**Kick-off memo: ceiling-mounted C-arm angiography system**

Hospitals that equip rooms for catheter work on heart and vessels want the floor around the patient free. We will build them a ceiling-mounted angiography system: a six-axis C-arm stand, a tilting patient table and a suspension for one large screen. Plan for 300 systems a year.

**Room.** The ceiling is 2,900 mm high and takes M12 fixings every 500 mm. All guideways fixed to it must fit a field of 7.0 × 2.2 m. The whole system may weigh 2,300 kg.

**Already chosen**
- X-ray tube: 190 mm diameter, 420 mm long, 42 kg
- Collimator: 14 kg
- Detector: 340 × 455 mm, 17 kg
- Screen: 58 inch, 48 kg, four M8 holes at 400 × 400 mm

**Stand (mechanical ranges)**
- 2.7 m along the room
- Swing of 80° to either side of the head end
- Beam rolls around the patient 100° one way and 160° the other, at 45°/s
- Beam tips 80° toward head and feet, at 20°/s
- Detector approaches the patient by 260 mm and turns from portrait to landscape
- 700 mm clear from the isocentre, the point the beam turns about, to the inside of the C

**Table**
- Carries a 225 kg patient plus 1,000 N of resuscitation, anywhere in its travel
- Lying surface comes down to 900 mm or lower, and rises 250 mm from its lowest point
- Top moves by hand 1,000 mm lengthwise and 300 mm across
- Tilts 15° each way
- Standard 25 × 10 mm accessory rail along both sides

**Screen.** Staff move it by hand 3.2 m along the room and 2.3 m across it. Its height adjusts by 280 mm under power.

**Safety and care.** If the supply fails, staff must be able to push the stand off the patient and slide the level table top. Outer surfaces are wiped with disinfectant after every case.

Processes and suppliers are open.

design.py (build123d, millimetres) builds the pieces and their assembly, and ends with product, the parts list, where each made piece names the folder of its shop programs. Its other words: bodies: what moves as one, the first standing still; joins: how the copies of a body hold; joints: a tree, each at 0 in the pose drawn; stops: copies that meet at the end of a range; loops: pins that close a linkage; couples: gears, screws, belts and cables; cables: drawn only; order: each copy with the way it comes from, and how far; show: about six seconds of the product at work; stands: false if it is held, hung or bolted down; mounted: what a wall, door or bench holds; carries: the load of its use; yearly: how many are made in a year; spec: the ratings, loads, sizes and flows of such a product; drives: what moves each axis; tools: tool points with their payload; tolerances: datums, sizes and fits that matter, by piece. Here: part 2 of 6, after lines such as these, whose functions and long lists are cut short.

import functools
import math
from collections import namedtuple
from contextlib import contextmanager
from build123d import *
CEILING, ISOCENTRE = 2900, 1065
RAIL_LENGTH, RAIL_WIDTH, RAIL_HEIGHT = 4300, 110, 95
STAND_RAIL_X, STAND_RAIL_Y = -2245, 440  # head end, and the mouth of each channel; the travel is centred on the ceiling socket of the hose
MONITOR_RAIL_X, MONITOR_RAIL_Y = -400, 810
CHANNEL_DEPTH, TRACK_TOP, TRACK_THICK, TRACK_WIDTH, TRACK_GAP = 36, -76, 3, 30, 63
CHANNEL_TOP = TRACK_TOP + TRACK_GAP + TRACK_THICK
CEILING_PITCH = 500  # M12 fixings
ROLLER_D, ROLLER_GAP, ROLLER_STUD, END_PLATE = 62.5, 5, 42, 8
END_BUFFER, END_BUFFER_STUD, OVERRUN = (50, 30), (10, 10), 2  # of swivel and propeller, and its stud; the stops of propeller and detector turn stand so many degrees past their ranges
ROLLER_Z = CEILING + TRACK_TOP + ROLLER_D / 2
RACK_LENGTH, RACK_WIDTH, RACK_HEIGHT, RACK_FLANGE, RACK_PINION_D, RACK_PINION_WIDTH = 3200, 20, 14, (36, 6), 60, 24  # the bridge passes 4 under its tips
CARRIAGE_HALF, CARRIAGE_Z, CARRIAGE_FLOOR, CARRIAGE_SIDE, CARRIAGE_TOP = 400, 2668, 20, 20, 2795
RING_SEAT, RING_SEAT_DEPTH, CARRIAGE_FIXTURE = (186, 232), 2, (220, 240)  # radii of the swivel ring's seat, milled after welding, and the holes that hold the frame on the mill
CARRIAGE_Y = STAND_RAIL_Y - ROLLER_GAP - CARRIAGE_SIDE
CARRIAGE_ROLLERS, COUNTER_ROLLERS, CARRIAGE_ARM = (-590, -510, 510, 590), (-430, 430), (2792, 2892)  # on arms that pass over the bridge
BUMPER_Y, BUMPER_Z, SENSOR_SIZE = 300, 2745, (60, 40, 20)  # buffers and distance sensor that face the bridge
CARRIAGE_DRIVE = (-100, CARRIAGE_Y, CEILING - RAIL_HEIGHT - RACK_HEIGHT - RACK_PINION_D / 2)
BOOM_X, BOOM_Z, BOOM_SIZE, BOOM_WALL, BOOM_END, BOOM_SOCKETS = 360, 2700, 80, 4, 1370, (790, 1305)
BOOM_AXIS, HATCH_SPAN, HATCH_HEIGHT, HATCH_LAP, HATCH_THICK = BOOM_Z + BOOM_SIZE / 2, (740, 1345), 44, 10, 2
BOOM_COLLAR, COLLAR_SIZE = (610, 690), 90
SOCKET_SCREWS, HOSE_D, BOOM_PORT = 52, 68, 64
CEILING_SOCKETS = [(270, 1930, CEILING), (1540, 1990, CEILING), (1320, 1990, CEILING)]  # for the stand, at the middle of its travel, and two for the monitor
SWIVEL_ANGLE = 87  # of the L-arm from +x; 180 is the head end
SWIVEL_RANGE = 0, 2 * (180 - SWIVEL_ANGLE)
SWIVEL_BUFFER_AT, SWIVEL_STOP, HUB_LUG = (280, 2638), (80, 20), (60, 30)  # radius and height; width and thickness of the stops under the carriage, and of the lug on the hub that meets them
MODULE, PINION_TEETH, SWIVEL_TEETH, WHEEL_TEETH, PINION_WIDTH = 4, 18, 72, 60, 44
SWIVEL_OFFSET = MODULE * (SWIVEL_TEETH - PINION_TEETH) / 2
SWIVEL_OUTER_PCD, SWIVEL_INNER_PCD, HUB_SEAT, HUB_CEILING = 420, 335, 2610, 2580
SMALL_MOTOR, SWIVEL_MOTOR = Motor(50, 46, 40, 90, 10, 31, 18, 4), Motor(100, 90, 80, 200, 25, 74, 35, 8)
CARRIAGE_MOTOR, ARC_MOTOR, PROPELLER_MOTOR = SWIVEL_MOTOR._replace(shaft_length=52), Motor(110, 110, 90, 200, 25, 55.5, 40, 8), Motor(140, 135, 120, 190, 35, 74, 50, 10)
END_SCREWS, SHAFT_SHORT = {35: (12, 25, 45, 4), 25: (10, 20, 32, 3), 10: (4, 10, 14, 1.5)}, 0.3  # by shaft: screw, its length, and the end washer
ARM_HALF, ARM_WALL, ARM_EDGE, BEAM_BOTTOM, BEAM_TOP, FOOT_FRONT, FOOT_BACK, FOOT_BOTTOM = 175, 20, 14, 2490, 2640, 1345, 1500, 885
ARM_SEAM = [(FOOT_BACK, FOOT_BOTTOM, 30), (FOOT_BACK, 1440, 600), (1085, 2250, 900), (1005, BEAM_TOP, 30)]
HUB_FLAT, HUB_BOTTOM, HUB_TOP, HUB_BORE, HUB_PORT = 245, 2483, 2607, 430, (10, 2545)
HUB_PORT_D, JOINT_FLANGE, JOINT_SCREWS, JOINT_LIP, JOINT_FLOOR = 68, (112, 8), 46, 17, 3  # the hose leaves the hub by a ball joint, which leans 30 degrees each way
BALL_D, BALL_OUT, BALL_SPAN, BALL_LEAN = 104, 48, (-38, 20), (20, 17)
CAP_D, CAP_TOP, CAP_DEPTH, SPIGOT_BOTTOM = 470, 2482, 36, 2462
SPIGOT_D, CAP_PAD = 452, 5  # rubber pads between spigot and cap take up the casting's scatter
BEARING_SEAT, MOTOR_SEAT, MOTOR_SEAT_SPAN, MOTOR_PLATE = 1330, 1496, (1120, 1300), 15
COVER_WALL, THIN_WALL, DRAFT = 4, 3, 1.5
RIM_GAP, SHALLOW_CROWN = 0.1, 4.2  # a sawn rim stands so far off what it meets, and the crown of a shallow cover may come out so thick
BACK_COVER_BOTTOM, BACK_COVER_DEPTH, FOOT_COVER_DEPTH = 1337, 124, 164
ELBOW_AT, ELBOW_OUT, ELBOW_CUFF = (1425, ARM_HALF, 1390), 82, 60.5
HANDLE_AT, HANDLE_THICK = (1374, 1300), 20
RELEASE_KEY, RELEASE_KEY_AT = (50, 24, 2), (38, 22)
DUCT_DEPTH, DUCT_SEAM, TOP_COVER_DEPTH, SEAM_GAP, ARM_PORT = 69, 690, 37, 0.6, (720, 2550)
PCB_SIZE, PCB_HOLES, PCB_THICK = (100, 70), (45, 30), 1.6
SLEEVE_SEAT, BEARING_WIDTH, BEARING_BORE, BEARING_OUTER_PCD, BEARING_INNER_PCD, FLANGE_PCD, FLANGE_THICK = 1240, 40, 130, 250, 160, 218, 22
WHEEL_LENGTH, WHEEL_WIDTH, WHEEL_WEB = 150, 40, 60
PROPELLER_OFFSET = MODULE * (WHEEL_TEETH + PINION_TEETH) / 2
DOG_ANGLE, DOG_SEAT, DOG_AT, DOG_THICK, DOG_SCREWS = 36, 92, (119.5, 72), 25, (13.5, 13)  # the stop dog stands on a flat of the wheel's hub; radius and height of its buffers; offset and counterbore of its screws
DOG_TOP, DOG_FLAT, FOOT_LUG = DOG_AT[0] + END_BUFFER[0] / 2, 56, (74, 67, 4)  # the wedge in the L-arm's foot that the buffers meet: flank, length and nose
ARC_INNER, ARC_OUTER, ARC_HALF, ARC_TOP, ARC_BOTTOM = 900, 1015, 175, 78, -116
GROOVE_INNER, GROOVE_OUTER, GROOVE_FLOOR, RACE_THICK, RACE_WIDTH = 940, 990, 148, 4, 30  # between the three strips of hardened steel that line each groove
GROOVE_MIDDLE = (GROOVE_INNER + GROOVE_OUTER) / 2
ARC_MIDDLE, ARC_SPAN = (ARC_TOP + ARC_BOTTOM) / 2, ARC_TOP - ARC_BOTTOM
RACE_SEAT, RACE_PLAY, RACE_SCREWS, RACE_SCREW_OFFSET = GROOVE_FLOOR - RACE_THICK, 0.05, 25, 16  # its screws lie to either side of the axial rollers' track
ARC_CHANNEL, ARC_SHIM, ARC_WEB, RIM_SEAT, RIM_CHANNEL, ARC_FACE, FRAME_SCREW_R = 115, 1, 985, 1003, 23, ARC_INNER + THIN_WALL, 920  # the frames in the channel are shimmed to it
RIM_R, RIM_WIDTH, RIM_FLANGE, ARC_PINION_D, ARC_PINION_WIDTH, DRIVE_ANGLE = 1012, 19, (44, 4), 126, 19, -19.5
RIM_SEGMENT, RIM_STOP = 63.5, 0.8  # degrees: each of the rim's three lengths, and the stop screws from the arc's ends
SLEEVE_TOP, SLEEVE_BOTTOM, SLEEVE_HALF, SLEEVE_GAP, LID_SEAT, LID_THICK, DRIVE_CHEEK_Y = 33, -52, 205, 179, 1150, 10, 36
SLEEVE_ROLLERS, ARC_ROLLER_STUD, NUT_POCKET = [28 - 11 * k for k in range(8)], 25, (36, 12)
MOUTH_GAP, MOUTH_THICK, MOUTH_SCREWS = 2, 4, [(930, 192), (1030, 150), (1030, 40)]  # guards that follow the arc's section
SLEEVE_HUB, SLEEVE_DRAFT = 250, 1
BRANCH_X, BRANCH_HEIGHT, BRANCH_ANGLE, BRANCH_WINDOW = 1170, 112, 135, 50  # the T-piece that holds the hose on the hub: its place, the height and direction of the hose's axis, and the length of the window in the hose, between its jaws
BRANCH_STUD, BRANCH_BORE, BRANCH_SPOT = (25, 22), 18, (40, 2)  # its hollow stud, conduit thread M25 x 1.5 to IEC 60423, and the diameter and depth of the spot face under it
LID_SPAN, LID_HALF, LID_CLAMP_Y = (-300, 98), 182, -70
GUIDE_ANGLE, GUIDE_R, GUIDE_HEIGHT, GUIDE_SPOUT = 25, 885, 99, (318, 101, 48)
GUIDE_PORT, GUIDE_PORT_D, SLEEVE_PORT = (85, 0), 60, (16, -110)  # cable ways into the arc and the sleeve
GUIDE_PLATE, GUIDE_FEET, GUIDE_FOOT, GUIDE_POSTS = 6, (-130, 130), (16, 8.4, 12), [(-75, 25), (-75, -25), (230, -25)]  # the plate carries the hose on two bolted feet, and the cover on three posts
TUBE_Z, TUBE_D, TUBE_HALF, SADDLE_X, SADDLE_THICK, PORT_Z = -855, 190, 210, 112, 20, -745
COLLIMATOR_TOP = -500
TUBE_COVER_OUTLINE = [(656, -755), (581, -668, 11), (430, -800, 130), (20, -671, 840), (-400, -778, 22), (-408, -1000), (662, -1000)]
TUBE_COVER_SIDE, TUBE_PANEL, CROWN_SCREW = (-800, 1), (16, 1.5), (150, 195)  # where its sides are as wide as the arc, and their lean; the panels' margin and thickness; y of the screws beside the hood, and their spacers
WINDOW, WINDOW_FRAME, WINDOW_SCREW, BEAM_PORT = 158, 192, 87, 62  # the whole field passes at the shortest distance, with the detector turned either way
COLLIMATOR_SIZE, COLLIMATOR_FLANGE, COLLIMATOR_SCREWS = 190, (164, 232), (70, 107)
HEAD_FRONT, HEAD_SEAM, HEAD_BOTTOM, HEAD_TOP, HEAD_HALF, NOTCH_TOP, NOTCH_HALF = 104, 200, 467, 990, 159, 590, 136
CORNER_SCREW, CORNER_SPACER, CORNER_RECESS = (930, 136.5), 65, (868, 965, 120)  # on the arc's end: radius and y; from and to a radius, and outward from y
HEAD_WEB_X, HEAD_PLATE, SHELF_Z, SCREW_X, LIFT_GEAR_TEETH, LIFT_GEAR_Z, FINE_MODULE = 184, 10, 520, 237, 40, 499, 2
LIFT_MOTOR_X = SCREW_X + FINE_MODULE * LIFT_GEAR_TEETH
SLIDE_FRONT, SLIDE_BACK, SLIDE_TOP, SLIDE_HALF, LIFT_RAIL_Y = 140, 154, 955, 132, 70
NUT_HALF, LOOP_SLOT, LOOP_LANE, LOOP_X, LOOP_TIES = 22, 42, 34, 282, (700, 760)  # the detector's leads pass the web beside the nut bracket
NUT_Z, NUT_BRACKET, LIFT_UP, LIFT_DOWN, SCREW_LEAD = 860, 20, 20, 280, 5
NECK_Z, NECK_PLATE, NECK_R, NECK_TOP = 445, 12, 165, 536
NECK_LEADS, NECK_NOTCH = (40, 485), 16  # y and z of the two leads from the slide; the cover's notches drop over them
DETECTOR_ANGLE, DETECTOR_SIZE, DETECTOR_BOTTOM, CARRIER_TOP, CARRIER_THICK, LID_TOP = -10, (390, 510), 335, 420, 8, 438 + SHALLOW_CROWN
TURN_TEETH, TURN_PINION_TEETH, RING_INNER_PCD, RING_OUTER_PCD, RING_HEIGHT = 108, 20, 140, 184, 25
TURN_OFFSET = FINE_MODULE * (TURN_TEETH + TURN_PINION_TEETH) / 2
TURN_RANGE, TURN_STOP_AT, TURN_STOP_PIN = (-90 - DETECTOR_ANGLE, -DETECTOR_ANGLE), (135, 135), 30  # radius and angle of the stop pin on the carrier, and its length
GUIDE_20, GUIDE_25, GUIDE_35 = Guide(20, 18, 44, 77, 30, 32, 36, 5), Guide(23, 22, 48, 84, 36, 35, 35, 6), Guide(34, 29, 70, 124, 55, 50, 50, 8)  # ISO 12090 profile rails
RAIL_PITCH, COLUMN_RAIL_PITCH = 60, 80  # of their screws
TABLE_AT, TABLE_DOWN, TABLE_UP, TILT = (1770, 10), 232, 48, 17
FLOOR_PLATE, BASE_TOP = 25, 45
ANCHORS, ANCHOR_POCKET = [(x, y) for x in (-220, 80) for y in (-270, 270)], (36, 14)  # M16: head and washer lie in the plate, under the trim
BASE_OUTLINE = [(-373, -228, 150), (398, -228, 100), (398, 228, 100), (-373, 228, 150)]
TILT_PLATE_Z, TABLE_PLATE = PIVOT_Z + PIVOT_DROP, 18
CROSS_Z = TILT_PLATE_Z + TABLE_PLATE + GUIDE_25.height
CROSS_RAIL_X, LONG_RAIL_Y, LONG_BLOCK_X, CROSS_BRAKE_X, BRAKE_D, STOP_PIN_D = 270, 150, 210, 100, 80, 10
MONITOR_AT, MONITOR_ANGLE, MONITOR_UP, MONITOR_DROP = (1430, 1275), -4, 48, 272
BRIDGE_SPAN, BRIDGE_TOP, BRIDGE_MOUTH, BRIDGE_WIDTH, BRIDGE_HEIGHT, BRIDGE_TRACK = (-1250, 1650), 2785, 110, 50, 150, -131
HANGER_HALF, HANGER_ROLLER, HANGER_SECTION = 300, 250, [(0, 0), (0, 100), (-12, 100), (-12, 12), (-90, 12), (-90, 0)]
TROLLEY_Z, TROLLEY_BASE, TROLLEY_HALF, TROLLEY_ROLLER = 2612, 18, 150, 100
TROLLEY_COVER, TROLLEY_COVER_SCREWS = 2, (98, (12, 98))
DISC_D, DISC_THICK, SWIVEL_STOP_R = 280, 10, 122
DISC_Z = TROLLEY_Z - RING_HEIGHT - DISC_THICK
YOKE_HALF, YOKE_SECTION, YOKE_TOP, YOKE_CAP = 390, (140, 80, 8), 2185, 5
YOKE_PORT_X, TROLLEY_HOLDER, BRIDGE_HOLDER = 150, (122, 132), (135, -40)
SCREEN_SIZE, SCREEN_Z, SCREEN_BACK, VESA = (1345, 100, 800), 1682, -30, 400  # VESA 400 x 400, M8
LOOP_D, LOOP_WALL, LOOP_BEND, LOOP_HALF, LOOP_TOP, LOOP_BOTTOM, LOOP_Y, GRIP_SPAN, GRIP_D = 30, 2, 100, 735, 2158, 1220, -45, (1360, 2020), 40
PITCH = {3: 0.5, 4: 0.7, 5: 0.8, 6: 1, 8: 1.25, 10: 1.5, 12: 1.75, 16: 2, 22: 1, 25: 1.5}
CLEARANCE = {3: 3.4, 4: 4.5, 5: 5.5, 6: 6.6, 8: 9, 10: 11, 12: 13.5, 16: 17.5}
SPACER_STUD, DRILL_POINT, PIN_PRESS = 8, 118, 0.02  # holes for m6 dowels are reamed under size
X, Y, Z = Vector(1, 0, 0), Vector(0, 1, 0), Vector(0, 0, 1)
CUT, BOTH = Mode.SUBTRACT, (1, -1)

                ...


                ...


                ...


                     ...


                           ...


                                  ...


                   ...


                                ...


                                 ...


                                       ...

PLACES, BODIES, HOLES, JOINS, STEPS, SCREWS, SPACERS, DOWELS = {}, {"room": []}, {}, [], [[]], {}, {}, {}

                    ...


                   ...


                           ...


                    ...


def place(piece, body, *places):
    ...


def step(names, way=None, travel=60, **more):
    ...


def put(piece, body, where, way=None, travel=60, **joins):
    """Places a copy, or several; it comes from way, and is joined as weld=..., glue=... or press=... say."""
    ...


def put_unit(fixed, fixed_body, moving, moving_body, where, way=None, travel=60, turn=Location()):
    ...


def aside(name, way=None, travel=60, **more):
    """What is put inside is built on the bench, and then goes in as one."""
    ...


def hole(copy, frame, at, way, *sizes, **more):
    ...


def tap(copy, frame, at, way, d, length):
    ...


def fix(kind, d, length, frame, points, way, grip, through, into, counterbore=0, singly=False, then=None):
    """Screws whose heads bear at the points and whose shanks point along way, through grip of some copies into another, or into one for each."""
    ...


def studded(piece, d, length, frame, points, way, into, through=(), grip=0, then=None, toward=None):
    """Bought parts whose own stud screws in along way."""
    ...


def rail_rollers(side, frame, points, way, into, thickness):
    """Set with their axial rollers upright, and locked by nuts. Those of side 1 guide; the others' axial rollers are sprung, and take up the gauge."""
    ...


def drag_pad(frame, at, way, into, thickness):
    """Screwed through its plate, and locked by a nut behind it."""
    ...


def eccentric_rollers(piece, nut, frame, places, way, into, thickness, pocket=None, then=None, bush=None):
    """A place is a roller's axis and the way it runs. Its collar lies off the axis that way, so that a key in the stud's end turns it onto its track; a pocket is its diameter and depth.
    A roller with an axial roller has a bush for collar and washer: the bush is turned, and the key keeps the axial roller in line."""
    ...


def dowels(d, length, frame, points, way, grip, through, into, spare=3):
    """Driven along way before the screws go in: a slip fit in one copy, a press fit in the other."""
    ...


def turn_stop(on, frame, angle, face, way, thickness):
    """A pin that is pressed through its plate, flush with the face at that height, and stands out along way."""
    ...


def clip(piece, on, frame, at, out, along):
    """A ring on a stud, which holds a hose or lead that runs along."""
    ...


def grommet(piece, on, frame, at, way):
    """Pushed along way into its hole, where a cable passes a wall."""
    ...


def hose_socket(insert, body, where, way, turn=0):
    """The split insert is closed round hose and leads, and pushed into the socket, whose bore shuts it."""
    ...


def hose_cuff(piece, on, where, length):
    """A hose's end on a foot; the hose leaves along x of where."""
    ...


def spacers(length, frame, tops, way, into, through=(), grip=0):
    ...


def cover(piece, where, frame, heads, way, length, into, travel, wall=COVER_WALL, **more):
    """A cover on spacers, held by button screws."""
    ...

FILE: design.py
def gearmotor(piece, motor, rotor, where, on, thickness, length, phase=0):
    """A gearmotor on its flange; the shaft points to -z of where, the motor to +x."""
    hole(on, where, (0, 0, 0), -Z, 1.4 * motor.shaft_d, thickness + 1)
    case, shaft = put_unit(piece, body_of(on), piece + " shaft", rotor, where, direction(where, Z), motor.shaft_length + 5, Rot(0, 0, phase))
    dowels(*((4, 20) if motor is SMALL_MOTOR else (10, 30) if thickness < 20 else (10, 40)), where, [(0, s * motor.holes, -thickness) for s in BOTH], Z, thickness, on, case)
    fix("Cap screw", motor.screw, length, where, [(a, b, -thickness) for a, b in corners(motor.holes, motor.holes)], Z, thickness, on, case)
    return shaft


def keyed_on(piece, shaft, d, where, travel):
    """A gear on a keyed shaft, drawn against the shaft's shoulder by a screw and washer in its end."""
    screw, length, _, thickness = END_SCREWS[d]
    put(piece, body_of(shaft), where, direction(where, -Z), travel)
    washer = put(f"End washer M{screw}", body_of(shaft), where * Pos(0, 0, -thickness), direction(where, -Z), 10)
    fix("Button screw" if d < 20 else "Cap screw", screw, length, where, [(0, 0, -thickness)], Z, thickness + SHAFT_SHORT, washer, shaft)


def guide_blocks(size, guide, places, on, thickness, length, shims=()):
    """Runner blocks; a place is that of their rail's base, and they are screwed from behind their plate."""
    for where in places:
        copy = put(f"Runner block {size}", body_of(on), where, direction(where, -Z), 10)
        fix("Cap screw", guide.screw, length, where, [(a, b, guide.height + thickness) for a, b in corners(guide.along / 2, guide.across / 2)], -Z, thickness, [on, *shims], copy)


def guide_rail(piece, guide, where, on, holes, length):
    copy, sunk = put(piece, body_of(on), where, direction(where, Z), 10), guide.screw + 3
    fix("Cap screw", guide.screw, length, where, [(x, 0, guide.rail_height - sunk) for x in holes], -Z, guide.rail_height - sunk, copy, on, sunk)


def settled(h, shape):
    """A tapped hole that would leave only a skin is drilled and tapped through."""
    if h.tap:
        far = [d for p, normal in shape.find_intersection_points(Axis(h.at, h.way)) if (d := (p - Vector(h.at)).dot(Vector(h.way))) > 1 and normal.dot(Vector(h.way)) > 0]
        if far and min(far) < h.depth + 0.3 * h.d + 2:
            return h._replace(thread=round(min(far) + 2.5 * PITCH[h.tap], 1), depth=round(min(far) + 4.5 * PITCH[h.tap], 1))
    return h


def drill(piece, name):
    """The holes that the fixings ask of this piece."""
    tools = []
    for h in [settled(h, piece.part) for h in HOLES.get(name, [])]:
        mouth = h.bore[0] if h.bore else h.sink or h.tap or h.d
        profile = [(0, -1), (mouth / 2, -1)]
        if h.tap:
            profile += [(h.tap / 2, h.thread), (h.d / 2, h.thread)]
        elif h.bore:
            profile += [(mouth / 2, h.bore[1]), (h.d / 2, h.bore[1])]
        elif h.sink:
            profile += [(mouth / 2, 0), (h.d / 2, (h.sink - h.d) / 2)]
        tools.append(turned(profile + [(h.d / 2, h.depth), (0, h.depth + h.d / 2 / tan(DRILL_POINT / 2))], frame_at(h.at, h.way)))
    if tools:
        add(tools, mode=CUT)


ROOM = Location()
ARM = Rot(0, 0, SWIVEL_ANGLE)
ISO = ARM * Pos(0, 0, ISOCENTRE)
DETECTOR = ISO * Rot(0, 0, DETECTOR_ANGLE)
DRIVE = ISO * Rot(0, -DRIVE_ANGLE, 0)  # x out through the pinion, z along the sleeve
GUIDE = ISO * frame_at(on_arc(GUIDE_R, GUIDE_ANGLE), on_arc(-1, GUIDE_ANGLE), Y)
BRANCH = ISO * frame_at((BRANCH_X, SLEEVE_HUB / 2 - BRANCH_SPOT[1], 0), Y, on_arc(1, BRANCH_ANGLE))  # z out of the hub, x along the hose toward the arc
TABLE = Pos(*TABLE_AT, 0)
BRIDGE = Pos(MONITOR_AT[0], 0, 0)
TROLLEY = Pos(*MONITOR_AT, 0)
SCREEN = TROLLEY * Rot(0, 0, MONITOR_ANGLE)
SCREW = ISO * Pos(SCREW_X, 0, 0)
SHELF_TOP, NECK_DECK, CARRIER_BOTTOM = SHELF_Z + HEAD_PLATE, NECK_Z + NECK_PLATE, CARRIER_TOP - CARRIER_THICK
AHEAD, ACROSS = direction(ARM, -X), direction(ARM, Y)

# ---------------------------------------------------------------- rails
RAILS, SIDE_TRACKS = [], []
for start, mouth in ((STAND_RAIL_X, STAND_RAIL_Y), (MONITOR_RAIL_X, MONITOR_RAIL_Y)):
    for where in (Pos(start, mouth, CEILING), Pos(start + RAIL_LENGTH, -mouth, CEILING) * Rot(0, 0, 180)):
        RAILS.append(put("Ceiling rail", "room", where, -Z))
        SIDE_TRACKS.append(put("Rail track", "room", where * frame_at((0, CHANNEL_DEPTH, ROLLER_Z - CEILING), -Y, X), direction(where, -Y), glue=RAILS[-1]))
        put("Rail track", "room", [where * Pos(0, CHANNEL_DEPTH / 2, z - TRACK_THICK) for z in (TRACK_TOP, CHANNEL_TOP)], direction(where, -Y), glue=RAILS[-1])
for x in range(150, RAIL_LENGTH, CEILING_PITCH):
    hole(RAILS[0], place_of(RAILS[0]), (x, 74, 0), -Z, CLEARANCE[12], RAIL_HEIGHT + 1)
RACK = Pos(STAND_RAIL_X + CARRIAGE_DRIVE[0] + (RAIL_LENGTH - RACK_LENGTH) / 2, STAND_RAIL_Y + 15, CEILING - RAIL_HEIGHT)
put("Rack", "room", RACK, -Z)
fix("Cap screw", 6, 16, RACK, [(x, 28, -RACK_FLANGE[1]) for x in spaced(50, RACK_LENGTH - 50, 9)], Z, RACK_FLANGE[1], "Rack-1", RAILS[0])
CEILING_ENTRIES = [hose_socket(insert, "room", Pos(*at), -Z) for insert, at in zip(("Boom insert", "Mains insert", "Signal insert"), CEILING_SOCKETS)]

# ---------------------------------------------------------------- carriage, with its own drive and the swivel's
CARRIAGE_DECK, RING_TOP = CARRIAGE_Z + CARRIAGE_FLOOR, CARRIAGE_Z + RING_SEAT_DEPTH
SWIVEL_DRIVE = Pos(-SWIVEL_OFFSET, 0, CARRIAGE_DECK)
with aside("carriage", X, 2750):
    floor = put("Carriage floor", "carriage", ROOM)
    for p in corners(*CARRIAGE_FIXTURE):
        hole(floor, ROOM, (*p, CARRIAGE_DECK), -Z, CLEARANCE[6], CARRIAGE_FLOOR + 1)
    sides = [put("Carriage drive side", "carriage", ROOM, Y, weld=floor), put("Carriage side", "carriage", ROOM, -Y, weld=floor)]
    for x in (-255, 255, 5 - CARRIAGE_HALF, CARRIAGE_HALF - 5):
        put("Carriage rib" if abs(x) < 300 else "Carriage end", "carriage", Pos(x, 0, 0), Z, 220, weld=[floor, *sides])
    put("Cable boom", "carriage", ROOM, Y, weld=sides[0])
    put("Boom collar", "carriage", ROOM, Y, BOOM_END - BOOM_COLLAR[0] + 5, weld="Cable boom-1")
    put("Boom cap", "carriage", ROOM, Y, weld="Cable boom-1")
    SWIVEL_STOPS = put("Swivel stop", "carriage", [ARM * Rot(0, 0, a) * frame_at((SWIVEL_BUFFER_AT[0], -s * (HUB_LUG[1] / 2 + END_BUFFER[1]), SWIVEL_BUFFER_AT[1]), Y * s, -X * s) for s, a in zip(BOTH, SWIVEL_RANGE)], -Z, weld=floor)
    grommet("Boom grommet", sides[0], ROOM, (BOOM_X, CARRIAGE_Y, BOOM_AXIS), Y)
    for s, side in zip(BOTH, sides):
        rail_rollers(s, ROOM, [(x, s * (STAND_RAIL_Y - ROLLER_GAP), ROLLER_Z) for x in CARRIAGE_ROLLERS], -Y * s, side, CARRIAGE_SIDE)
        eccentric_rollers("Counter roller", "Lock nut", ROOM, [(Vector(x, s * (STAND_RAIL_Y - ROLLER_GAP), ROLLER_Z + TRACK_GAP - ROLLER_D), X) for x in COUNTER_ROLLERS], -Y * s, side, CARRIAGE_SIDE)
    BUMPERS = studded("Buffer", 8, END_PLATE, ROOM, [(CARRIAGE_HALF, s * BUMPER_Y, BUMPER_Z) for s in BOTH], -X, "Carriage end-2")
    SWIVEL_BUFFERS = [studded("End buffer", *END_BUFFER_STUD, place_of(copy), [(0, 0, 0)], -Z, copy)[0] for copy in SWIVEL_STOPS]
    SENSOR = frame_at((CARRIAGE_HALF, 0, BUMPER_Z), X, Y)
    hole("Carriage end-2", SENSOR, (0, 0, 0), -Z, 12, 11)
    fix("Button screw", 4, 12, SENSOR, [(s * (SENSOR_SIZE[0] / 2 + 6), 0, 4) for s in BOTH], -Z, 4, put("Distance sensor", "carriage", SENSOR, X), "Carriage end-2")
    shaft = gearmotor("Carriage gearmotor", CARRIAGE_MOTOR, "carriage rotor", frame_at(CARRIAGE_DRIVE, -Y, X), sides[0], CARRIAGE_SIDE, 35)
    keyed_on("Rack pinion", shaft, CARRIAGE_MOTOR.shaft_d, frame_at(CARRIAGE_DRIVE, -Y, X) * Pos(0, 0, -CARRIAGE_MOTOR.shaft_length), 60)
    shaft = gearmotor("Swivel gearmotor", SWIVEL_MOTOR, "swivel rotor", SWIVEL_DRIVE, floor, CARRIAGE_FLOOR, 35)
    keyed_on("Swivel pinion", shaft, SWIVEL_MOTOR.shaft_d, SWIVEL_DRIVE * Pos(0, 0, -SWIVEL_MOTOR.shaft_length), 60)
    put_unit("Swivel outer ring", "carriage", "Swivel inner ring", "L-arm", ROOM, -Z, 70)
    dowels(10, 40, ROOM, [(*p, CARRIAGE_DECK) for p in circle_of(SWIVEL_OUTER_PCD, 1, 180)], -Z, CARRIAGE_DECK - RING_TOP, floor, "Swivel outer ring-1")  # one dowel to a ring, in line with its pinion
    fix("Cap screw", 12, 45, ROOM, [(*p, CARRIAGE_DECK) for p in circle_of(SWIVEL_OUTER_PCD, 12, 15)], -Z, CARRIAGE_DECK - RING_TOP, floor, "Swivel outer ring-1")

# ---------------------------------------------------------------- monitor bridge and trolley
BRIDGE_LENGTH = BRIDGE_SPAN[1] - BRIDGE_SPAN[0]
TROLLEY_ROLLER_Z = BRIDGE_TOP + BRIDGE_TRACK + ROLLER_D / 2
HANGER_Y = MONITOR_RAIL_Y - ROLLER_GAP
BRIDGE_DRAGS, TROLLEY_DRAGS = [], []
with aside("bridge", X, 2900):
    hangers = put("Bridge hanger", "bridge", [BRIDGE * Rot(0, 0, a) * Pos(0, HANGER_Y, BRIDGE_TOP) for a in (0, 180)])
    beams = put("Bridge beam", "bridge", [BRIDGE * Pos(-s * BRIDGE_MOUTH, BRIDGE_SPAN[s < 0], BRIDGE_TOP) * Rot(0, 0, 90 * s) for s in BOTH], -Z)
    BRIDGE_TRACKS = [put("Bridge track", "bridge", place_of(beam) * frame_at((0, CHANNEL_DEPTH, TROLLEY_ROLLER_Z - BRIDGE_TOP), -Y, X), X * s, glue=beam) for s, beam in zip(BOTH, beams)]
    for t, hanger in zip(BOTH, hangers):
        for s, beam in zip(BOTH, beams):
            fix("Cap screw", 8, 25, BRIDGE, [(-s * (BRIDGE_MOUTH + 25), t * (HANGER_Y - d), BRIDGE_TOP + 12) for d in (30, 70)], -Z, 12, hanger, beam)
        rail_rollers(t, place_of(hanger), [(s * HANGER_ROLLER, 0, ROLLER_Z - BRIDGE_TOP) for s in BOTH], -Y, hanger, 12)
        BRIDGE_DRAGS.append(drag_pad(place_of(hanger), (0, 0, ROLLER_Z - BRIDGE_TOP), -Y, hanger, 12))
    with aside("trolley", Y, 560):
        put("Trolley", "trolley", TROLLEY)
        for s in BOTH:
            rail_rollers(s, TROLLEY, [(s * (BRIDGE_MOUTH - ROLLER_GAP), t * TROLLEY_ROLLER, TROLLEY_ROLLER_Z) for t in BOTH], -X * s, "Trolley-1", 14)
            TROLLEY_DRAGS.append(drag_pad(TROLLEY, (s * (BRIDGE_MOUTH - ROLLER_GAP), 0, TROLLEY_ROLLER_Z), -X * s, "Trolley-1", 14))
        hole("Trolley-1", TROLLEY, (0, SWIVEL_STOP_R, TROLLEY_Z + TROLLEY_BASE), -Z, STOP_PIN_D - PIN_PRESS, TROLLEY_BASE + 1, ream=True)
        put("Stop pin", "trolley", TROLLEY * Pos(0, SWIVEL_STOP_R, TROLLEY_Z + TROLLEY_BASE - 40), Z, press="Trolley-1")
        for where in (TROLLEY * Rot(0, 0, a) * Pos(0, TROLLEY_HALF, TROLLEY_Z) for a in (0, 180)):
            heads = [(s * TROLLEY_COVER_SCREWS[0], TROLLEY_COVER, z) for s in BOTH for z in TROLLEY_COVER_SCREWS[1]]
            fix("Button screw", 4, 10, where, heads, -Y, TROLLEY_COVER, put("Trolley cover", "trolley", where, direction(where, Y), 20), "Trolley-1")
    for s, y in zip((-1, 1), BRIDGE_SPAN):
        where = BRIDGE * Pos(0, y, BRIDGE_TOP) * Rot(0, 0, 90 - 90 * s)
        with aside(f"bridge end {y}", Y * s):
            end = put("Bridge end", "bridge", where)
            studded("Buffer", 8, END_PLATE, where, [(t * (BRIDGE_MOUTH + 16), 0, TROLLEY_ROLLER_Z - BRIDGE_TOP) for t in BOTH], Y, end)
        for t, beam in zip((-s, s), beams):
            fix("Cap screw", 6, 20, where, [(t * (BRIDGE_MOUTH + a), END_PLATE, z) for a, z in ((25, -8), (43, -136))], -Y, END_PLATE, end, beam)
for rail in RAILS:
    for s, x in ((-1, 0), (1, RAIL_LENGTH)):
        where = place_of(rail) * Pos(x + (s - 1) * END_PLATE / 2, 0, 0)
        with aside(f"end of {rail} at {x}", direction(where, X * s)):
            end = put("Rail end", "room", where)
            tap(end, where, (0, 16, ROLLER_Z - CEILING), X, 8, END_PLATE)
            put("Buffer", "room", place_of(rail) * frame_at((x, 16, ROLLER_Z - CEILING), -X * s), direction(where, -X * s), 12)
        fix("Cap screw", 6, 20, place_of(rail), [(x + s * END_PLATE, a, z) for a, z in ((43, -20), (43, -75), (103.5, -47))], -X * s, END_PLATE, end, rail)

# ---------------------------------------------------------------- L-arm and propeller
put("L-arm", "L-arm", ARM, -Z, 100)
dowels(10, 60, ARM, [(*p, HUB_CEILING) for p in circle_of(SWIVEL_INNER_PCD, 1)], Z, HUB_SEAT - HUB_CEILING, "L-arm-1", "Swivel inner ring-1")
fix("Cap screw", 12, 55, ARM, [(*p, HUB_CEILING) for p in circle_of(SWIVEL_INNER_PCD, 12, 15)], Z, HUB_SEAT - HUB_CEILING, "L-arm-1", "Swivel inner ring-1")
PROPELLER = ISO * frame_at((0, 0, 0), X, Z)  # z back along the shaft, x up
put_unit("Propeller outer ring", "L-arm", "Propeller inner ring", "sleeve", PROPELLER * Pos(0, 0, BEARING_SEAT - BEARING_WIDTH), AHEAD)
dowels(10, 60, PROPELLER, [(*p, BEARING_SEAT - BEARING_WIDTH) for p in circle_of(BEARING_OUTER_PCD, 1)], Z, BEARING_WIDTH, "Propeller outer ring-1", "L-arm-1")
fix("Cap screw", 12, 50, PROPELLER, [(*p, BEARING_SEAT - 27) for p in circle_of(BEARING_OUTER_PCD, 12, 15)], Z, 27, "Propeller outer ring-1", "L-arm-1", BEARING_WIDTH - 27)
with aside("sleeve", AHEAD, 120):
    put("Sleeve", "sleeve", ISO)
    put("Propeller shaft", "sleeve", PROPELLER * Pos(0, 0, SLEEVE_SEAT), -AHEAD)
    dowels(10, 40, PROPELLER, [(*p, SLEEVE_SEAT + FLANGE_THICK) for p in circle_of(FLANGE_PCD, 2, 18)], -Z, FLANGE_THICK, "Propeller shaft-1", "Sleeve-1")
    fix("Cap screw", 12, 45, PROPELLER, [(*p, SLEEVE_SEAT + FLANGE_THICK) for p in circle_of(FLANGE_PCD, 10)], -Z, FLANGE_THICK, "Propeller shaft-1", "Sleeve-1")
    for s in BOTH:
        eccentric_rollers("Arc roller", "Thin nut", ISO, [(on_arc(GROOVE_MIDDLE, a, s * SLEEVE_GAP), on_arc(1, a + 90)) for a in SLEEVE_ROLLERS], Y * s, "Sleeve-1", SLEEVE_HALF - SLEEVE_GAP, NUT_POCKET, AHEAD * 600, "Eccentric bush")
        strip = put("Sleeve strip", "sleeve", ISO * Pos(0, s * (SLEEVE_HALF + 1), 0), ACROSS * s)  # it comes off to set the rollers
        fix("Button screw", 4, 10, ISO, [on_arc(GROOVE_MIDDLE, (a + b) / 2, s * (SLEEVE_HALF + 2)) for a, b in zip(SLEEVE_ROLLERS[::2], SLEEVE_ROLLERS[1::2])], -Y * s, 2, strip, "Sleeve-1")
        for angle, way in ((SLEEVE_TOP, 1), (SLEEVE_BOTTOM, -1)):
            out = on_arc(cos(SLEEVE_DRAFT), angle + 90 * way, s * sin(SLEEVE_DRAFT))  # square to the drafted end
            where = ISO * frame_at(out * MOUTH_THICK / 2, out * s * way, on_arc(1, angle))
            guard = put("Mouth guard", "sleeve", where, direction(ISO, out), 20)
            fix("Button screw", 4, 12, where, [(*p, s * way * MOUTH_THICK / 2) for p in MOUTH_SCREWS], -Z * s * way, MOUTH_THICK, guard, "Sleeve-1")
    studded("Hose branch", *BRANCH_STUD, BRANCH, [(0, 0, 0)], -Z, "Sleeve-1", toward=X)  # its union nut locks it in line with the hose
WHEEL = PROPELLER * Pos(0, 0, BEARING_SEAT) * Rot(0, 0, DOG_ANGLE)

with aside("propeller wheel", -AHEAD, 200):
    wheel = put("Propeller wheel", "sleeve", WHEEL)
    dog = put("Stop dog", "sleeve", WHEEL, direction(WHEEL, X))
    fix("Cap screw", 12, 55, WHEEL, [(DOG_TOP - DOG_SCREWS[1], 0, DOG_AT[1] + s * DOG_SCREWS[0]) for s in BOTH], -X, DOG_TOP - DOG_SCREWS[1] - DOG_SEAT, dog, wheel, DOG_SCREWS[1])
    tap(dog, WHEEL, (DOG_AT[0], DOG_THICK / 2, DOG_AT[1]), -Y, END_BUFFER_STUD[0], DOG_THICK)
    for s in BOTH:
        studded("End buffer", *END_BUFFER_STUD, WHEEL, [(DOG_AT[0], s * DOG_THICK / 2, DOG_AT[1])], -Y * s, dog)
fix("Cap screw", 12, 120, PROPELLER, [(*p, BEARING_SEAT + WHEEL_WEB) for p in circle_of(BEARING_INNER_PCD, 10, 18)], -Z, WHEEL_WEB + BEARING_WIDTH, ["Propeller wheel-1", "Propeller inner ring-1"], "Propeller shaft-1", WHEEL_LENGTH - WHEEL_WEB)
PROPELLER_DRIVE = ISO * frame_at((MOTOR_SEAT + MOTOR_PLATE, 0, PROPELLER_OFFSET), X, -Z)
with aside("propeller drive", -AHEAD, 100):
    put("Motor plate", "L-arm", ARM)
    shaft = gearmotor("Propeller gearmotor", PROPELLER_MOTOR, "propeller rotor", PROPELLER_DRIVE, "Motor plate-1", MOTOR_PLATE, 30, 180 / PINION_TEETH)
    keyed_on("Propeller pinion", shaft, PROPELLER_MOTOR.shaft_d, PROPELLER_DRIVE * Pos(0, 0, -PROPELLER_MOTOR.shaft_length) * Rot(0, 0, 180 / PINION_TEETH), 60)
dowels(10, 30, ARM, [(MOTOR_SEAT + MOTOR_PLATE, s * 147, 1210) for s in BOTH], -X, MOTOR_PLATE, "Motor plate-1", "L-arm-1", 10)
fix("Cap screw", 12, 35, ARM, [(MOTOR_SEAT + MOTOR_PLATE, s * 147, z) for s in BOTH for z in (1150, 1190, 1230, 1270)], -X, MOTOR_PLATE, "Motor plate-1", "L-arm-1")


# ---------------------------------------------------------------- arc, fed into the sleeve
def in_the_channel(copy, side, angles, length):
    """Shimmed to one wall of the arc's channel, and screwed through it, clear of the race."""
    for a in angles:
        put("Peel shim", "arc", ISO * frame_at(on_arc(FRAME_SCREW_R, a, side * ARC_CHANNEL), Y * side), direction(ISO, on_arc(-1, a)), 40)
    fix("Sunk screw", 8, length, ISO, [on_arc(FRAME_SCREW_R, a, side * ARC_HALF) for a in angles], -Y * side, ARC_HALF - ARC_CHANNEL, "C-arc-1", copy)


with aside("arc", AHEAD, 300, turn={"at": [0, 0, ISOCENTRE], "axis": listed(ACROSS), "angle": 137}):
    put("C-arc", "arc", ISO)
    for s in BOTH:
        where = ISO * Rot(0, -ARC_MIDDLE, 0) * Rot(90 - 90 * s, 0, 0)
        race_screws = [on_arc(GROOVE_MIDDLE + RACE_SCREW_OFFSET * (-1) ** k, a, GROOVE_FLOOR - 0.1) for k, a in enumerate(spaced(2 - ARC_SPAN / 2, ARC_SPAN / 2 - 2, RACE_SCREWS))]
        for piece in ("Inner race", "Outer race"):
            put(piece, "arc", where, ACROSS * s, glue="C-arc-1")
        fix("Sunk screw", 5, 16, where, race_screws, -Y, RACE_THICK - 0.1, put("Arc race", "arc", where, ACROSS * s), "C-arc-1")
    for k in (0, 1, -1):
        where = ISO * Rot(0, -ARC_MIDDLE - k * RIM_SEGMENT, 0)
        rim = put("Gear rim", "arc", where, direction(where, X), 30)
        for a in (-27, -9, 9, 27):
            fix("Sunk screw", 5, 16, where, [on_arc(RIM_SEAT + RIM_FLANGE[1] - 0.1, a, s * 15.5) for s in BOTH], on_arc(-1, a), RIM_FLANGE[1] - 0.1, rim, "C-arc-1")
    for a in (ARC_BOTTOM + RIM_STOP, ARC_TOP - RIM_STOP):  # their heads meet the pinion before the arc leaves its rollers
        fix("Cap screw", 12, 16, ISO, [on_arc(RIM_SEAT, a)], on_arc(-1, a), 0, [], "C-arc-1")
    for x in (-SADDLE_X, SADDLE_X):
        saddle = put("Tube saddle", "arc", ISO * Pos(x, 0, 0), Z, 200)
        for s in BOTH:
            in_the_channel(saddle, s, [-math.degrees(math.acos(x / FRAME_SCREW_R))], 80)
    with aside("head frame", -Z, 200):
        web = put("Head web", "arc", ISO)
        shelf = put("Head shelf", "arc", ISO, -AHEAD, weld=web)
        cheeks = [put("Head cheek", "arc", ISO * Pos(0, s * (ARC_CHANNEL - HEAD_PLATE / 2), 0), ACROSS * s, weld=[web, shelf]) for s in BOTH]
        guide_blocks(20, GUIDE_20, [ISO * frame_at((SLIDE_BACK, s * LIFT_RAIL_Y, z), X, Z) for s in BOTH for z in (560, 638)], web, HEAD_PLATE, 16)
        with aside("lift slide", -Z, 520):
            put("Lift slide", "detector lift", ISO)
            for s in BOTH:
                guide_rail("Lift rail", GUIDE_20, ISO * frame_at((SLIDE_BACK, s * LIFT_RAIL_Y, SLIDE_TOP - 245), X, Z), "Lift slide-1", range(-210, 211, RAIL_PITCH), 20)
                clip("Cable tie mount", "Lift slide-1", ISO, (SLIDE_BACK, s * LOOP_LANE, LOOP_TIES[0]), X, Z)
        hole(shelf, SCREW, (0, 0, SHELF_Z), Z, 14, HEAD_PLATE + 1)
        for s in BOTH:
            grommet("Slide grommet", "Lift slide-1", ISO, (SLIDE_BACK, s * NECK_LEADS[0], NECK_LEADS[1]), -X)
        put("Nut bracket", "detector lift", ISO, -AHEAD, 250)
        fix("Sunk screw", 6, 30, ISO, [(SLIDE_FRONT, s * 14, NUT_Z + NUT_BRACKET / 2) for s in BOTH], X, SLIDE_BACK - SLIDE_FRONT, "Lift slide-1", "Nut bracket-1")
        step(place("Screw bearing", "arc", SCREW) + place("Ball screw", "lift screw", SCREW) + place("Ball nut", "detector lift", SCREW), [Z * 34, AHEAD * -250])
        dowels(4, 20, SCREW, [(0, s * 19, SHELF_Z) for s in BOTH], Z, HEAD_PLATE, shelf, "Screw bearing-1")
        fix("Cap screw", 5, 20, SCREW, [(a, b, SHELF_Z) for a, b in corners(19, 19)], Z, HEAD_PLATE, shelf, "Screw bearing-1")
        fix("Cap screw", 5, 30, SCREW, [(a, b, NUT_Z + NUT_BRACKET + 16) for a, b in corners(14, 14)], -Z, 16, "Ball nut-1", "Nut bracket-1")
        LIFT_DRIVE = ISO * Pos(LIFT_MOTOR_X, 0, SHELF_TOP)
        hole(shelf, LIFT_DRIVE, (0, 0, 0), -Z, 14, HEAD_PLATE + 1)
        put_unit("Lift servo", "arc", "Lift servo shaft", "lift rotor", LIFT_DRIVE, [Z * 37, AHEAD * -150], 0, Rot(0, 0, 180 / LIFT_GEAR_TEETH))
        dowels(4, 20, LIFT_DRIVE, [(0, s * 23, -HEAD_PLATE) for s in BOTH], Z, HEAD_PLATE, shelf, "Lift servo-1")
        fix("Cap screw", 5, 20, LIFT_DRIVE, [(a, b, -HEAD_PLATE) for a, b in corners(23, 23)], Z, HEAD_PLATE, shelf, "Lift servo-1")
        keyed_on("Lift gear", "Ball screw-1", SMALL_MOTOR.shaft_d, SCREW * Pos(0, 0, LIFT_GEAR_Z), 20)
        keyed_on("Lift gear", "Lift servo shaft-1", SMALL_MOTOR.shaft_d, ISO * Pos(LIFT_MOTOR_X, 0, LIFT_GEAR_Z) * Rot(0, 0, 180 / LIFT_GEAR_TEETH), 20)
        for s, cheek in zip(BOTH, cheeks):  # between these the detector's leads roll in a loop
            clip("Cable tie mount", "Nut bracket-1", ISO, (HEAD_WEB_X + 2 * HEAD_PLATE, s * NUT_HALF, NUT_Z + NUT_BRACKET / 2), Y * s, X)
            clip("Cable tie mount", cheek, ISO, (LOOP_X, s * (ARC_CHANNEL - HEAD_PLATE), LOOP_TIES[1]), -Y * s, Z)
    for s, cheek in zip(BOTH, cheeks):
        in_the_channel(cheek, s, (63, 69, 75), 70)
ARC_DRIVE = DRIVE * frame_at((RIM_R + ARC_PINION_D / 2, DRIVE_CHEEK_Y + LID_THICK, 0), Y, -Z)
with aside("arc drive", direction(DRIVE, X), 150):
    put("Drive lid", "sleeve", DRIVE)
    put("Drive cheek", "sleeve", DRIVE, direction(DRIVE, -X), weld="Drive lid-1")
    shaft = gearmotor("Arc gearmotor", ARC_MOTOR, "arc rotor", ARC_DRIVE, "Drive cheek-1", LID_THICK, 25)
    keyed_on("Arc pinion", shaft, ARC_MOTOR.shaft_d, ARC_DRIVE * Pos(0, 0, -ARC_MOTOR.shaft_length), 40)
    clip("Lead clamp", "Drive lid-1", DRIVE, (LID_SEAT, LID_CLAMP_Y, 0), -X, Z)  # it keeps the gearmotor's lead off the pinion
dowels(10, 30, DRIVE, [(LID_SEAT + LID_THICK, y, t) for y, t in ((60, LID_SPAN[0] + 14), (-60, LID_SPAN[1] - 14))], -X, LID_THICK, "Drive lid-1", "Sleeve-1")
fix("Cap screw", 8, 25, DRIVE, [(LID_SEAT + LID_THICK, y, t) for y in (-120, 0, 120) for t in (LID_SPAN[0] + 14, LID_SPAN[1] - 14)], -X, LID_THICK, "Drive lid-1", "Sleeve-1")  # shims under the lid set the backlash

# ---------------------------------------------------------------- tube and collimator
CROWN_SCREWS = [(0, s * CROWN_SCREW[0], CROWN_SCREW[1] + COVER_WALL - ARC_FACE) for s in BOTH]  # of the tube cover
crown_posts = spacers(CROWN_SCREW[1], ISO, [(x, y, z - COVER_WALL) for x, y, z in CROWN_SCREWS], -Z, "C-arc-1")
put("X-ray tube", "arc", ISO, Z, 250)
for k, x in enumerate((-SADDLE_X, SADDLE_X)):
    band = put("Tube band", "arc", ISO * Pos(x, 0, 0), Z, 130)
    fix("Cap screw", 8, 45, ISO, [(x, s * 106, TUBE_Z + 30) for s in BOTH], -Z, 30, band, f"Tube saddle-{k + 1}", singly=True)
put("Collimator", "arc", ISO, Z)
fix("Cap screw", 6, 20, ISO, [(a, b, PORT_Z + 10) for a, b in corners(*COLLIMATOR_SCREWS)], -Z, 10, "Collimator-1", "X-ray tube-1", singly=True)

# ---------------------------------------------------------------- detector turn
TURN_DRIVE = ISO * Pos(-TURN_OFFSET, 0, NECK_DECK)
TURN_PHASE = (180 - DETECTOR_ANGLE * TURN_TEETH) / TURN_PINION_TEETH % (360 / TURN_PINION_TEETH)
PIN_ANGLE = 2 * math.degrees(math.asin(STOP_PIN_D / 2 / TURN_STOP_AT[0]))  # between two stop pins that touch
with aside("neck plate", -Z):
    neck = put("Neck plate", "detector lift", ISO)
    for s, end in zip((-1, 1), TURN_RANGE):
        turn_stop(neck, DETECTOR, TURN_STOP_AT[1] + end + s * (OVERRUN + PIN_ANGLE), NECK_DECK, -Z, NECK_PLATE)
fix("Sunk screw", 8, 30, ISO, [((SLIDE_FRONT + SLIDE_BACK) / 2, y, NECK_Z) for y in (-105, -35, 35, 105)], Z, NECK_PLATE, neck, "Lift slide-1")
shaft = gearmotor("Turn gearmotor", SMALL_MOTOR, "turn rotor", TURN_DRIVE, neck, NECK_PLATE, 20, TURN_PHASE)
keyed_on("Turn pinion", shaft, SMALL_MOTOR.shaft_d, TURN_DRIVE * Pos(0, 0, -SMALL_MOTOR.shaft_length) * Rot(0, 0, TURN_PHASE), 25)
with aside("detector", -Z):
    carrier = put("Detector carrier", "detector", DETECTOR)
    turn_stop(carrier, DETECTOR, TURN_STOP_AT[1], CARRIER_BOTTOM, Z, CARRIER_THICK)
    put_unit("Turn inner ring", "detector lift", "Turn outer ring", "detector", ISO * Pos(0, 0, CARRIER_TOP), Z, turn=Rot(0, 0, DETECTOR_ANGLE))
    fix("Sunk screw", 6, 20, DETECTOR, [(*p, CARRIER_BOTTOM) for p in circle_of(RING_OUTER_PCD, 6)], Z, CARRIER_THICK, carrier, "Turn outer ring-1")
    put("Flat detector", "detector", DETECTOR, -Z)
    fix("Cap screw", 6, 20, DETECTOR, [(a, b, CARRIER_TOP) for a, b in corners(140, 170)], -Z, CARRIER_THICK, carrier, "Flat detector-1")
    cover("Detector lid", DETECTOR, DETECTOR, [(a, b, LID_TOP) for a, b in corners(110, 205)], -Z, 18, carrier, 40, SHALLOW_CROWN)
    put("Detector surround", "detector", DETECTOR, -Z, 100)
    fix("Button screw", 4, 12, DETECTOR, [(a, b, DETECTOR_BOTTOM) for a, b in corners(140, 212)], Z, COVER_WALL, "Detector surround-1", "Flat detector-1")
dowels(4, 20, ISO, [(*p, NECK_DECK) for p in circle_of(RING_INNER_PCD, 1)], -Z, NECK_PLATE, neck, "Turn inner ring-1")
fix("Cap screw", 6, 25, ISO, [(*p, NECK_DECK) for p in circle_of(RING_INNER_PCD, 4, 45)], -Z, NECK_PLATE, neck, "Turn inner ring-1")
cover("Neck cover", ISO, ISO, [(60, s * 105, NECK_TOP) for s in BOTH], -Z, 75, neck, 100)

# ---------------------------------------------------------------- covers of arc and head
put("Arc liner", "arc", ISO, AHEAD, 60, glue="C-arc-1")
put("Arc strip", "arc", ISO, AHEAD, 60, glue="Arc liner-1")
for x in GUIDE_FEET:
    hole("Arc liner-1", GUIDE, (x, 0, GUIDE_R - ARC_INNER + 1), -Z, GUIDE_FOOT[0] + 1, THIN_WALL + 2)
hole("Arc liner-1", GUIDE, (*GUIDE_PORT, -8), -Z, GUIDE_PORT_D, 15)
put("Guide foot", "arc", [GUIDE * Pos(x, 0, GUIDE_R - ARC_FACE) for x in GUIDE_FEET], direction(GUIDE, Z), 10)
fix("Cap screw", 8, 35, GUIDE, [(x, 0, 0) for x in GUIDE_FEET], -Z, ARC_FACE - GUIDE_R, put("Guide plate", "arc", GUIDE, direction(GUIDE, Z), 30), "C-arc-1")
hose_cuff("Guide cuff", "Guide plate-1", GUIDE * Pos(*GUIDE_SPOUT[:2], 0) * Rot(0, 0, 90), 16)
cover("Cable guide", GUIDE, GUIDE, [(*p, GUIDE_HEIGHT) for p in GUIDE_POSTS], -Z, GUIDE_HEIGHT - COVER_WALL, "Guide plate-1", GUIDE_HEIGHT + 10)
TAIL_WAY = (Vector(*TUBE_COVER_OUTLINE[2][:2]) - Vector(*TUBE_COVER_OUTLINE[1][:2])).normalized()
TAIL = ISO * frame_at((TUBE_COVER_OUTLINE[1][0], 0, TUBE_COVER_OUTLINE[1][1]), (TAIL_WAY.Y, 0, -TAIL_WAY.X), (TAIL_WAY.X, 0, TAIL_WAY.Y))  # on the tube cover's tail: x down it, z out
TAIL_SCREWS = [(35, s * 135, 0) for s in BOTH]
posts = spacers(12, TAIL, [(x, y, -COVER_WALL) for x, y, z in TAIL_SCREWS], -Z, "C-arc-1")
put("Tube cover", "arc", ISO, Z, 330)
fix("Button screw", 4, 10, ISO, CROWN_SCREWS, -Z, COVER_WALL, "Tube cover-1", crown_posts)
for s in BOTH:
    side_z, lean = TUBE_COVER_SIDE
    put("Tube panel", "arc", ISO * Pos(0, s * ARC_HALF, side_z) * Rot(s * lean, 0, 0) * Pos(0, s * TUBE_PANEL[1] / 2, -side_z), ACROSS * s, 20, glue="Tube cover-1")
fix("Button screw", 4, 8, TAIL, TAIL_SCREWS, -Z, COVER_WALL, "Tube cover-1", posts)
put("Strip end", "arc", TAIL, direction(TAIL, Z), 20, glue="Tube cover-1")
put("Collimator window", "arc", ISO, Z, 20)
put("Window frame", "arc", ISO, Z, 20)
fix("Button screw", 4, 16, ISO, [(a, b, COLLIMATOR_TOP + 5) for a, b in corners(WINDOW_SCREW, WINDOW_SCREW)], -Z, 5 + COVER_WALL, ["Window frame-1", "Collimator window-1", "Tube cover-1"], "Collimator-1")
NOSE = ISO * frame_at((0, 0, 0), on_arc(1, ARC_BOTTOM - 90), on_arc(1, ARC_BOTTOM))  # on the arc's end: x is the radius
cover("Nose cap", NOSE, NOSE, [(GROOVE_MIDDLE, s * 128, 23) for s in BOTH], -Z, 20, "C-arc-1", 40, THIN_WALL)
for s, piece, cheek in zip(BOTH, ("Left head cover", "Right head cover"), cheeks):
    cover(piece, ISO, ISO, [(x, s * HEAD_HALF, z) for x, z in ((340, 560), (240, 720))], -Y * s, 40, cheek, 170)
FRONT_SCREWS = [[(HEAD_WEB_X + HEAD_PLATE / 2, s * HEAD_HALF, z) for z in (620, 720)] for s in BOTH]
posts = [spacers(40, ISO, [(x, y - s * COVER_WALL, z) for x, y, z in heads], -Y * s, web) for s, heads in zip(BOTH, FRONT_SCREWS)]
CREST = ISO * frame_at((0, 0, 0), on_arc(1, ARC_TOP + 90), on_arc(1, ARC_TOP))  # on the arc's upper end: x is the radius
CORNER_SCREWS = [(CORNER_SCREW[0], s * CORNER_SCREW[1], CORNER_SPACER + SHALLOW_CROWN) for s in BOTH]
corner_posts = spacers(CORNER_SPACER, CREST, [(x, y, CORNER_SPACER) for x, y, z in CORNER_SCREWS], -Z, "C-arc-1")
put("Head front", "arc", ISO, [AHEAD * 13.5, Z * 95, AHEAD * 120])
for s, heads, post in zip(BOTH, FRONT_SCREWS, posts):
    fix("Button screw", 4, 10, ISO, [(x, y + s * 0.3, z) for x, y, z in heads], -Y * s, COVER_WALL + 0.3, "Head front-1", post)
fix("Button screw", 4, 10, CREST, CORNER_SCREWS, -Z, SHALLOW_CROWN, "Head front-1", corner_posts)
put("Head blister", "arc", ISO * frame_at((320, -HEAD_HALF, 795), -Y, on_arc(1, -21)), -ACROSS, 20, glue="Right head cover-1")
put("Lift gauge", "arc", ISO * frame_at((283, -HEAD_HALF, 600), -Y, X), -ACROSS, 20, glue="Right head cover-1")

# ---------------------------------------------------------------- covers and fittings of the L-arm
CAP_SCREWS = [ARM * frame_at((*polar(SPIGOT_D / 2 - 0.1, a), CAP_TOP - 9), (*polar(1, a), 0)) for a in (-100, 100, 180)]
for where in CAP_SCREWS:
    put("Rubber pad", "L-arm", where, direction(where, Z), 10)  # its sticky back holds it until the screw is in
put("Hub cap", "L-arm", ARM, -Z)
for where in CAP_SCREWS:
    fix("Button screw", 4, 16, where, [(0, 0, (CAP_D - SPIGOT_D) / 2)], -Z, (CAP_D - SPIGOT_D) / 2 - 0.1, "Hub cap-1", "L-arm-1")
HUB_SOCKET = ARM * frame_at((HUB_PORT[0], -HUB_FLAT, HUB_PORT[1]), Y, X)
HOSE_BALL = HUB_SOCKET * Pos(0, 0, -BALL_OUT) * Rot(*BALL_LEAN, 0)
socket, _ = put_unit("Hose joint", "L-arm", "Hose ball", "hose ball", HUB_SOCKET, -ACROSS, turn=HUB_SOCKET.inverse() * HOSE_BALL)
fix("Cap screw", 5, 20, HUB_SOCKET, [(*p, -JOINT_FLANGE[1]) for p in corners(JOINT_SCREWS, JOINT_SCREWS)], Z, JOINT_FLANGE[1], socket, "L-arm-1")
RELEASE_KEYS, KEY_PORT = [], (HANDLE_AT[0] + 18, HANDLE_AT[1] - RELEASE_KEY_AT[0])
for s in BOTH:
    where = ARM * frame_at((HANDLE_AT[0], s * ARM_HALF, HANDLE_AT[1]), X * s, -Z)
    fix("Sunk screw", 6, 55, where, [(x, 40, 0) for x in (14, 40)], -Y, 40, put("Handle", "L-arm", where, ACROSS * s), "L-arm-1")
    RELEASE_KEYS.append(where * frame_at((*RELEASE_KEY_AT, s * HANDLE_THICK / 2), Z * s, X))
    put("Release key", "L-arm", RELEASE_KEYS[-1], -AHEAD, 10, glue=f"Handle-{len(RELEASE_KEYS)}")
    grommet("Key grommet", "L-arm-1", ARM, (KEY_PORT[0], s * ARM_HALF, KEY_PORT[1]), -Y * s)
ELBOW = ARM * frame_at(ELBOW_AT, Y, -Z)
hose_cuff("Elbow cuff", "L-arm-1", ELBOW * Pos(ELBOW_CUFF, 0, 0), 20)
put("Hose elbow", "L-arm", ELBOW, ACROSS)
fix("Cap screw", 5, 16, ELBOW, [(-62, s * 22, COVER_WALL) for s in BOTH], -Z, COVER_WALL, "Hose elbow-1", "L-arm-1")
STAND_BOARD = ARM * frame_at((520, -ARM_HALF - 10, 2562), -Y, X)
cover("Node board", STAND_BOARD, STAND_BOARD, [(a, b, PCB_THICK) for a, b in corners(*PCB_HOLES)], -Z, 10, "L-arm-1", 20, PCB_THICK)
grommet("Arm grommet", "L-arm-1", ARM, (ARM_PORT[0], -ARM_HALF, ARM_PORT[1]), Y)
for piece, xs in (("Duct cover", (390, 655)), ("Duct end cover", (775, 830))):
    cover(piece, ARM, ARM, [(x, -ARM_HALF - DUCT_DEPTH, 2552) for x in xs], Y, 65, "L-arm-1", 80)
cover("Foot cover", ARM, ARM, [(FOOT_BACK + 1 + FOOT_COVER_DEPTH, s * 95, z) for s in BOTH for z in (1150, 1260)], -X, 150, "Motor plate-1", 180)
SEAM_WAY = (Vector(*ARM_SEAM[2][:2]) - Vector(*ARM_SEAM[1][:2])).normalized()
SEAM = ARM * frame_at((ARM_SEAM[1][0], 0, ARM_SEAM[1][1]), (SEAM_WAY.Y, 0, -SEAM_WAY.X), (SEAM_WAY.X, 0, SEAM_WAY.Y))  # on the leg's back: x up it, z out
KNEE_WAY = (Vector(*ARM_SEAM[3][:2]) - Vector(*ARM_SEAM[2][:2])).normalized()
KNEE = ARM * frame_at((ARM_SEAM[2][0], 0, ARM_SEAM[2][1]), (KNEE_WAY.Y, 0, -KNEE_WAY.X), (KNEE_WAY.X, 0, KNEE_WAY.Y))
BACK_SCREWS = [(frame, [(x, s * 80, BACK_COVER_DEPTH) for x in xs for s in BOTH]) for frame, xs in ((SEAM, (200, 700)), (KNEE, (250,)))]
posts = [spacers(120, frame, [(x, y, z - COVER_WALL) for x, y, z in heads], -Z, "L-arm-1") for frame, heads in BACK_SCREWS]
put("Back cover", "L-arm", SEAM, direction(SEAM, Z), 150)
for (frame, heads), post in zip(BACK_SCREWS, posts):
    fix("Button screw", 4, 10, frame, heads, -Z, COVER_WALL, "Back cover-1", post)
cover("Top cover", ARM, ARM, [(800, s * 80, BEAM_TOP + 1 + TOP_COVER_DEPTH) for s in BOTH], -Z, 35, "L-arm-1", 45, SHALLOW_CROWN)

HATCH = frame_at((BOOM_X + BOOM_SIZE / 2, sum(HATCH_SPAN) / 2, BOOM_AXIS), X, Y)  # the leads are laid in through it
HATCH_LENGTH = HATCH_SPAN[1] - HATCH_SPAN[0]
fix("Button screw", 4, 8, HATCH, [(x, s * (HATCH_HEIGHT + HATCH_LAP) / 2, HATCH_THICK) for x in spaced(10 - HATCH_LENGTH / 2, HATCH_LENGTH / 2 - 10, 3) for s in BOTH], -Z, HATCH_THICK, put("Boom hatch", "carriage", HATCH, X), "Cable boom-1")
for y, insert in zip(BOOM_SOCKETS, ("Hub insert", "Boom insert")):
    grommet("Port grommet", "Cable boom-1", ROOM, (BOOM_X, y, BOOM_Z), Z)
    socket = hose_socket(insert, "carriage", Pos(BOOM_X, y, BOOM_Z), -Z, 90)
    fix("Cap screw", 5, 16, ROOM, [(BOOM_X, y + s * SOCKET_SCREWS, BOOM_Z - 10) for s in BOTH], Z, 10, socket, "Cable boom-1")

# ---------------------------------------------------------------- monitor column and screen
with aside("column", -Z, 150):
    disc = put("Column disc", "monitor swivel", SCREEN)
    column, ram = put_unit("Lifting column", "monitor swivel", "Column ram", "monitor", SCREEN, -Z, 130)
    fix("Sunk screw", 6, 25, SCREEN, [(a, b, DISC_Z + DISC_THICK) for a, b in corners(54, 54)], -Z, DISC_THICK, disc, column)
    put_unit("Monitor inner ring", "trolley", "Monitor outer ring", "monitor swivel", TROLLEY * Pos(0, 0, DISC_Z + DISC_THICK), Z, 130, Rot(0, 0, MONITOR_ANGLE))
    fix("Sunk screw", 6, 20, SCREEN, [(*p, DISC_Z) for p in circle_of(RING_OUTER_PCD, 6)], Z, DISC_THICK, disc, "Monitor outer ring-1", singly=True)
    hole(disc, SCREEN, (0, -SWIVEL_STOP_R, DISC_Z + DISC_THICK), -Z, STOP_PIN_D - PIN_PRESS, DISC_THICK + 1, ream=True)
    SWIVEL_PIN = put("Stop pin", "monitor swivel", SCREEN * Pos(0, -SWIVEL_STOP_R, TROLLEY_Z - 43), Z, press=disc)
fix("Cap screw", 6, 30, TROLLEY, [(*p, TROLLEY_Z + TROLLEY_BASE) for p in circle_of(RING_INNER_PCD, 4, 45)], -Z, TROLLEY_BASE, "Trolley-1", "Monitor inner ring-1")

with aside("yoke", -Z):
    loop = put("Guard loop", "monitor", SCREEN)
    for s in BOTH:
        grip = place("Loop grip", "monitor", SCREEN * Pos(s * LOOP_HALF, LOOP_Y, GRIP_SPAN[0]))
        step(grip, along=loop)
        JOINS.append([grip[0], loop, "glue"])
    with aside("yoke beam", Z, 100):
        yoke = put("Screen yoke", "monitor", SCREEN)
        for s in BOTH:
            put("Yoke cap", "monitor", SCREEN * Pos(s * (YOKE_HALF + YOKE_CAP / 2), 0, 0), direction(SCREEN, X * s), weld=[yoke, loop])
    straps = [put("Screen strap", "monitor", SCREEN * Pos(s * VESA / 2, 0, 0), direction(SCREEN, Y), weld=yoke) for s in BOTH]
RECEIVER_AT, YOKE_AXIS = (-235, -20), YOKE_TOP - YOKE_SECTION[1] / 2
for s, insert in zip(BOTH, ("Mains insert", "Signal insert")):
    where = SCREEN * frame_at((s * YOKE_PORT_X, YOKE_SECTION[0] / 2, YOKE_AXIS), -Y, X)
    grommet("Yoke grommet", yoke, where, (0, 0, 0), Z)
    fix("Cap screw", 5, 16, where, [(t * SOCKET_SCREWS, 0, -10) for t in BOTH], Z, 10, hose_socket(insert, "monitor", where, direction(SCREEN, Y)), yoke)
    grommet("Yoke grommet", yoke, SCREEN, (s * YOKE_PORT_X, 20, YOKE_TOP - YOKE_SECTION[1]), Z)
    clip("Hose holder", "Trolley-1", TROLLEY, (s * TROLLEY_HOLDER[0], TROLLEY_HOLDER[1], TROLLEY_Z), -Z, (*polar(1, 90 + 30 * s), 0))
    clip("Hose holder", "Bridge end-2", place_of("Bridge end-2"), (s * BRIDGE_HOLDER[0], END_PLATE, BRIDGE_HOLDER[1]), Y, X)
for p in ((0, 0), RECEIVER_AT):
    hole(yoke, SCREEN, (*p, YOKE_TOP), -Z, 12, YOKE_SECTION[2] + 1)
fix("Cap screw", 8, 20, SCREEN, [(a, b, YOKE_TOP + 12) for a, b in corners(78, 45)], -Z, 12, ram, yoke)
put("Screen", "monitor", SCREEN, direction(SCREEN, -Y), 120)
for s, strap in zip(BOTH, straps):
    fix("Cap screw", 8, 25, SCREEN, [(s * VESA / 2, SCREEN_BACK + 12, SCREEN_Z + t * VESA / 2) for t in BOTH], -Y, 12, strap, "Screen-1")
put("Remote receiver", "monitor", SCREEN * Pos(*RECEIVER_AT, YOKE_TOP), Z, glue=yoke)

# ---------------------------------------------------------------- table: base, lift and tilt
PANEL_X, TILT_DECK, CROSS_DECK = BASE_OUTLINE[1][0], TILT_PLATE_Z + TABLE_PLATE, CROSS_Z + TABLE_PLATE
put("Floor plate", "room", TABLE, Z)
for p in ANCHORS:
    hole("Floor plate-1", TABLE, (*p, FLOOR_PLATE), -Z, CLEARANCE[16], FLOOR_PLATE + 1, bore=ANCHOR_POCKET)
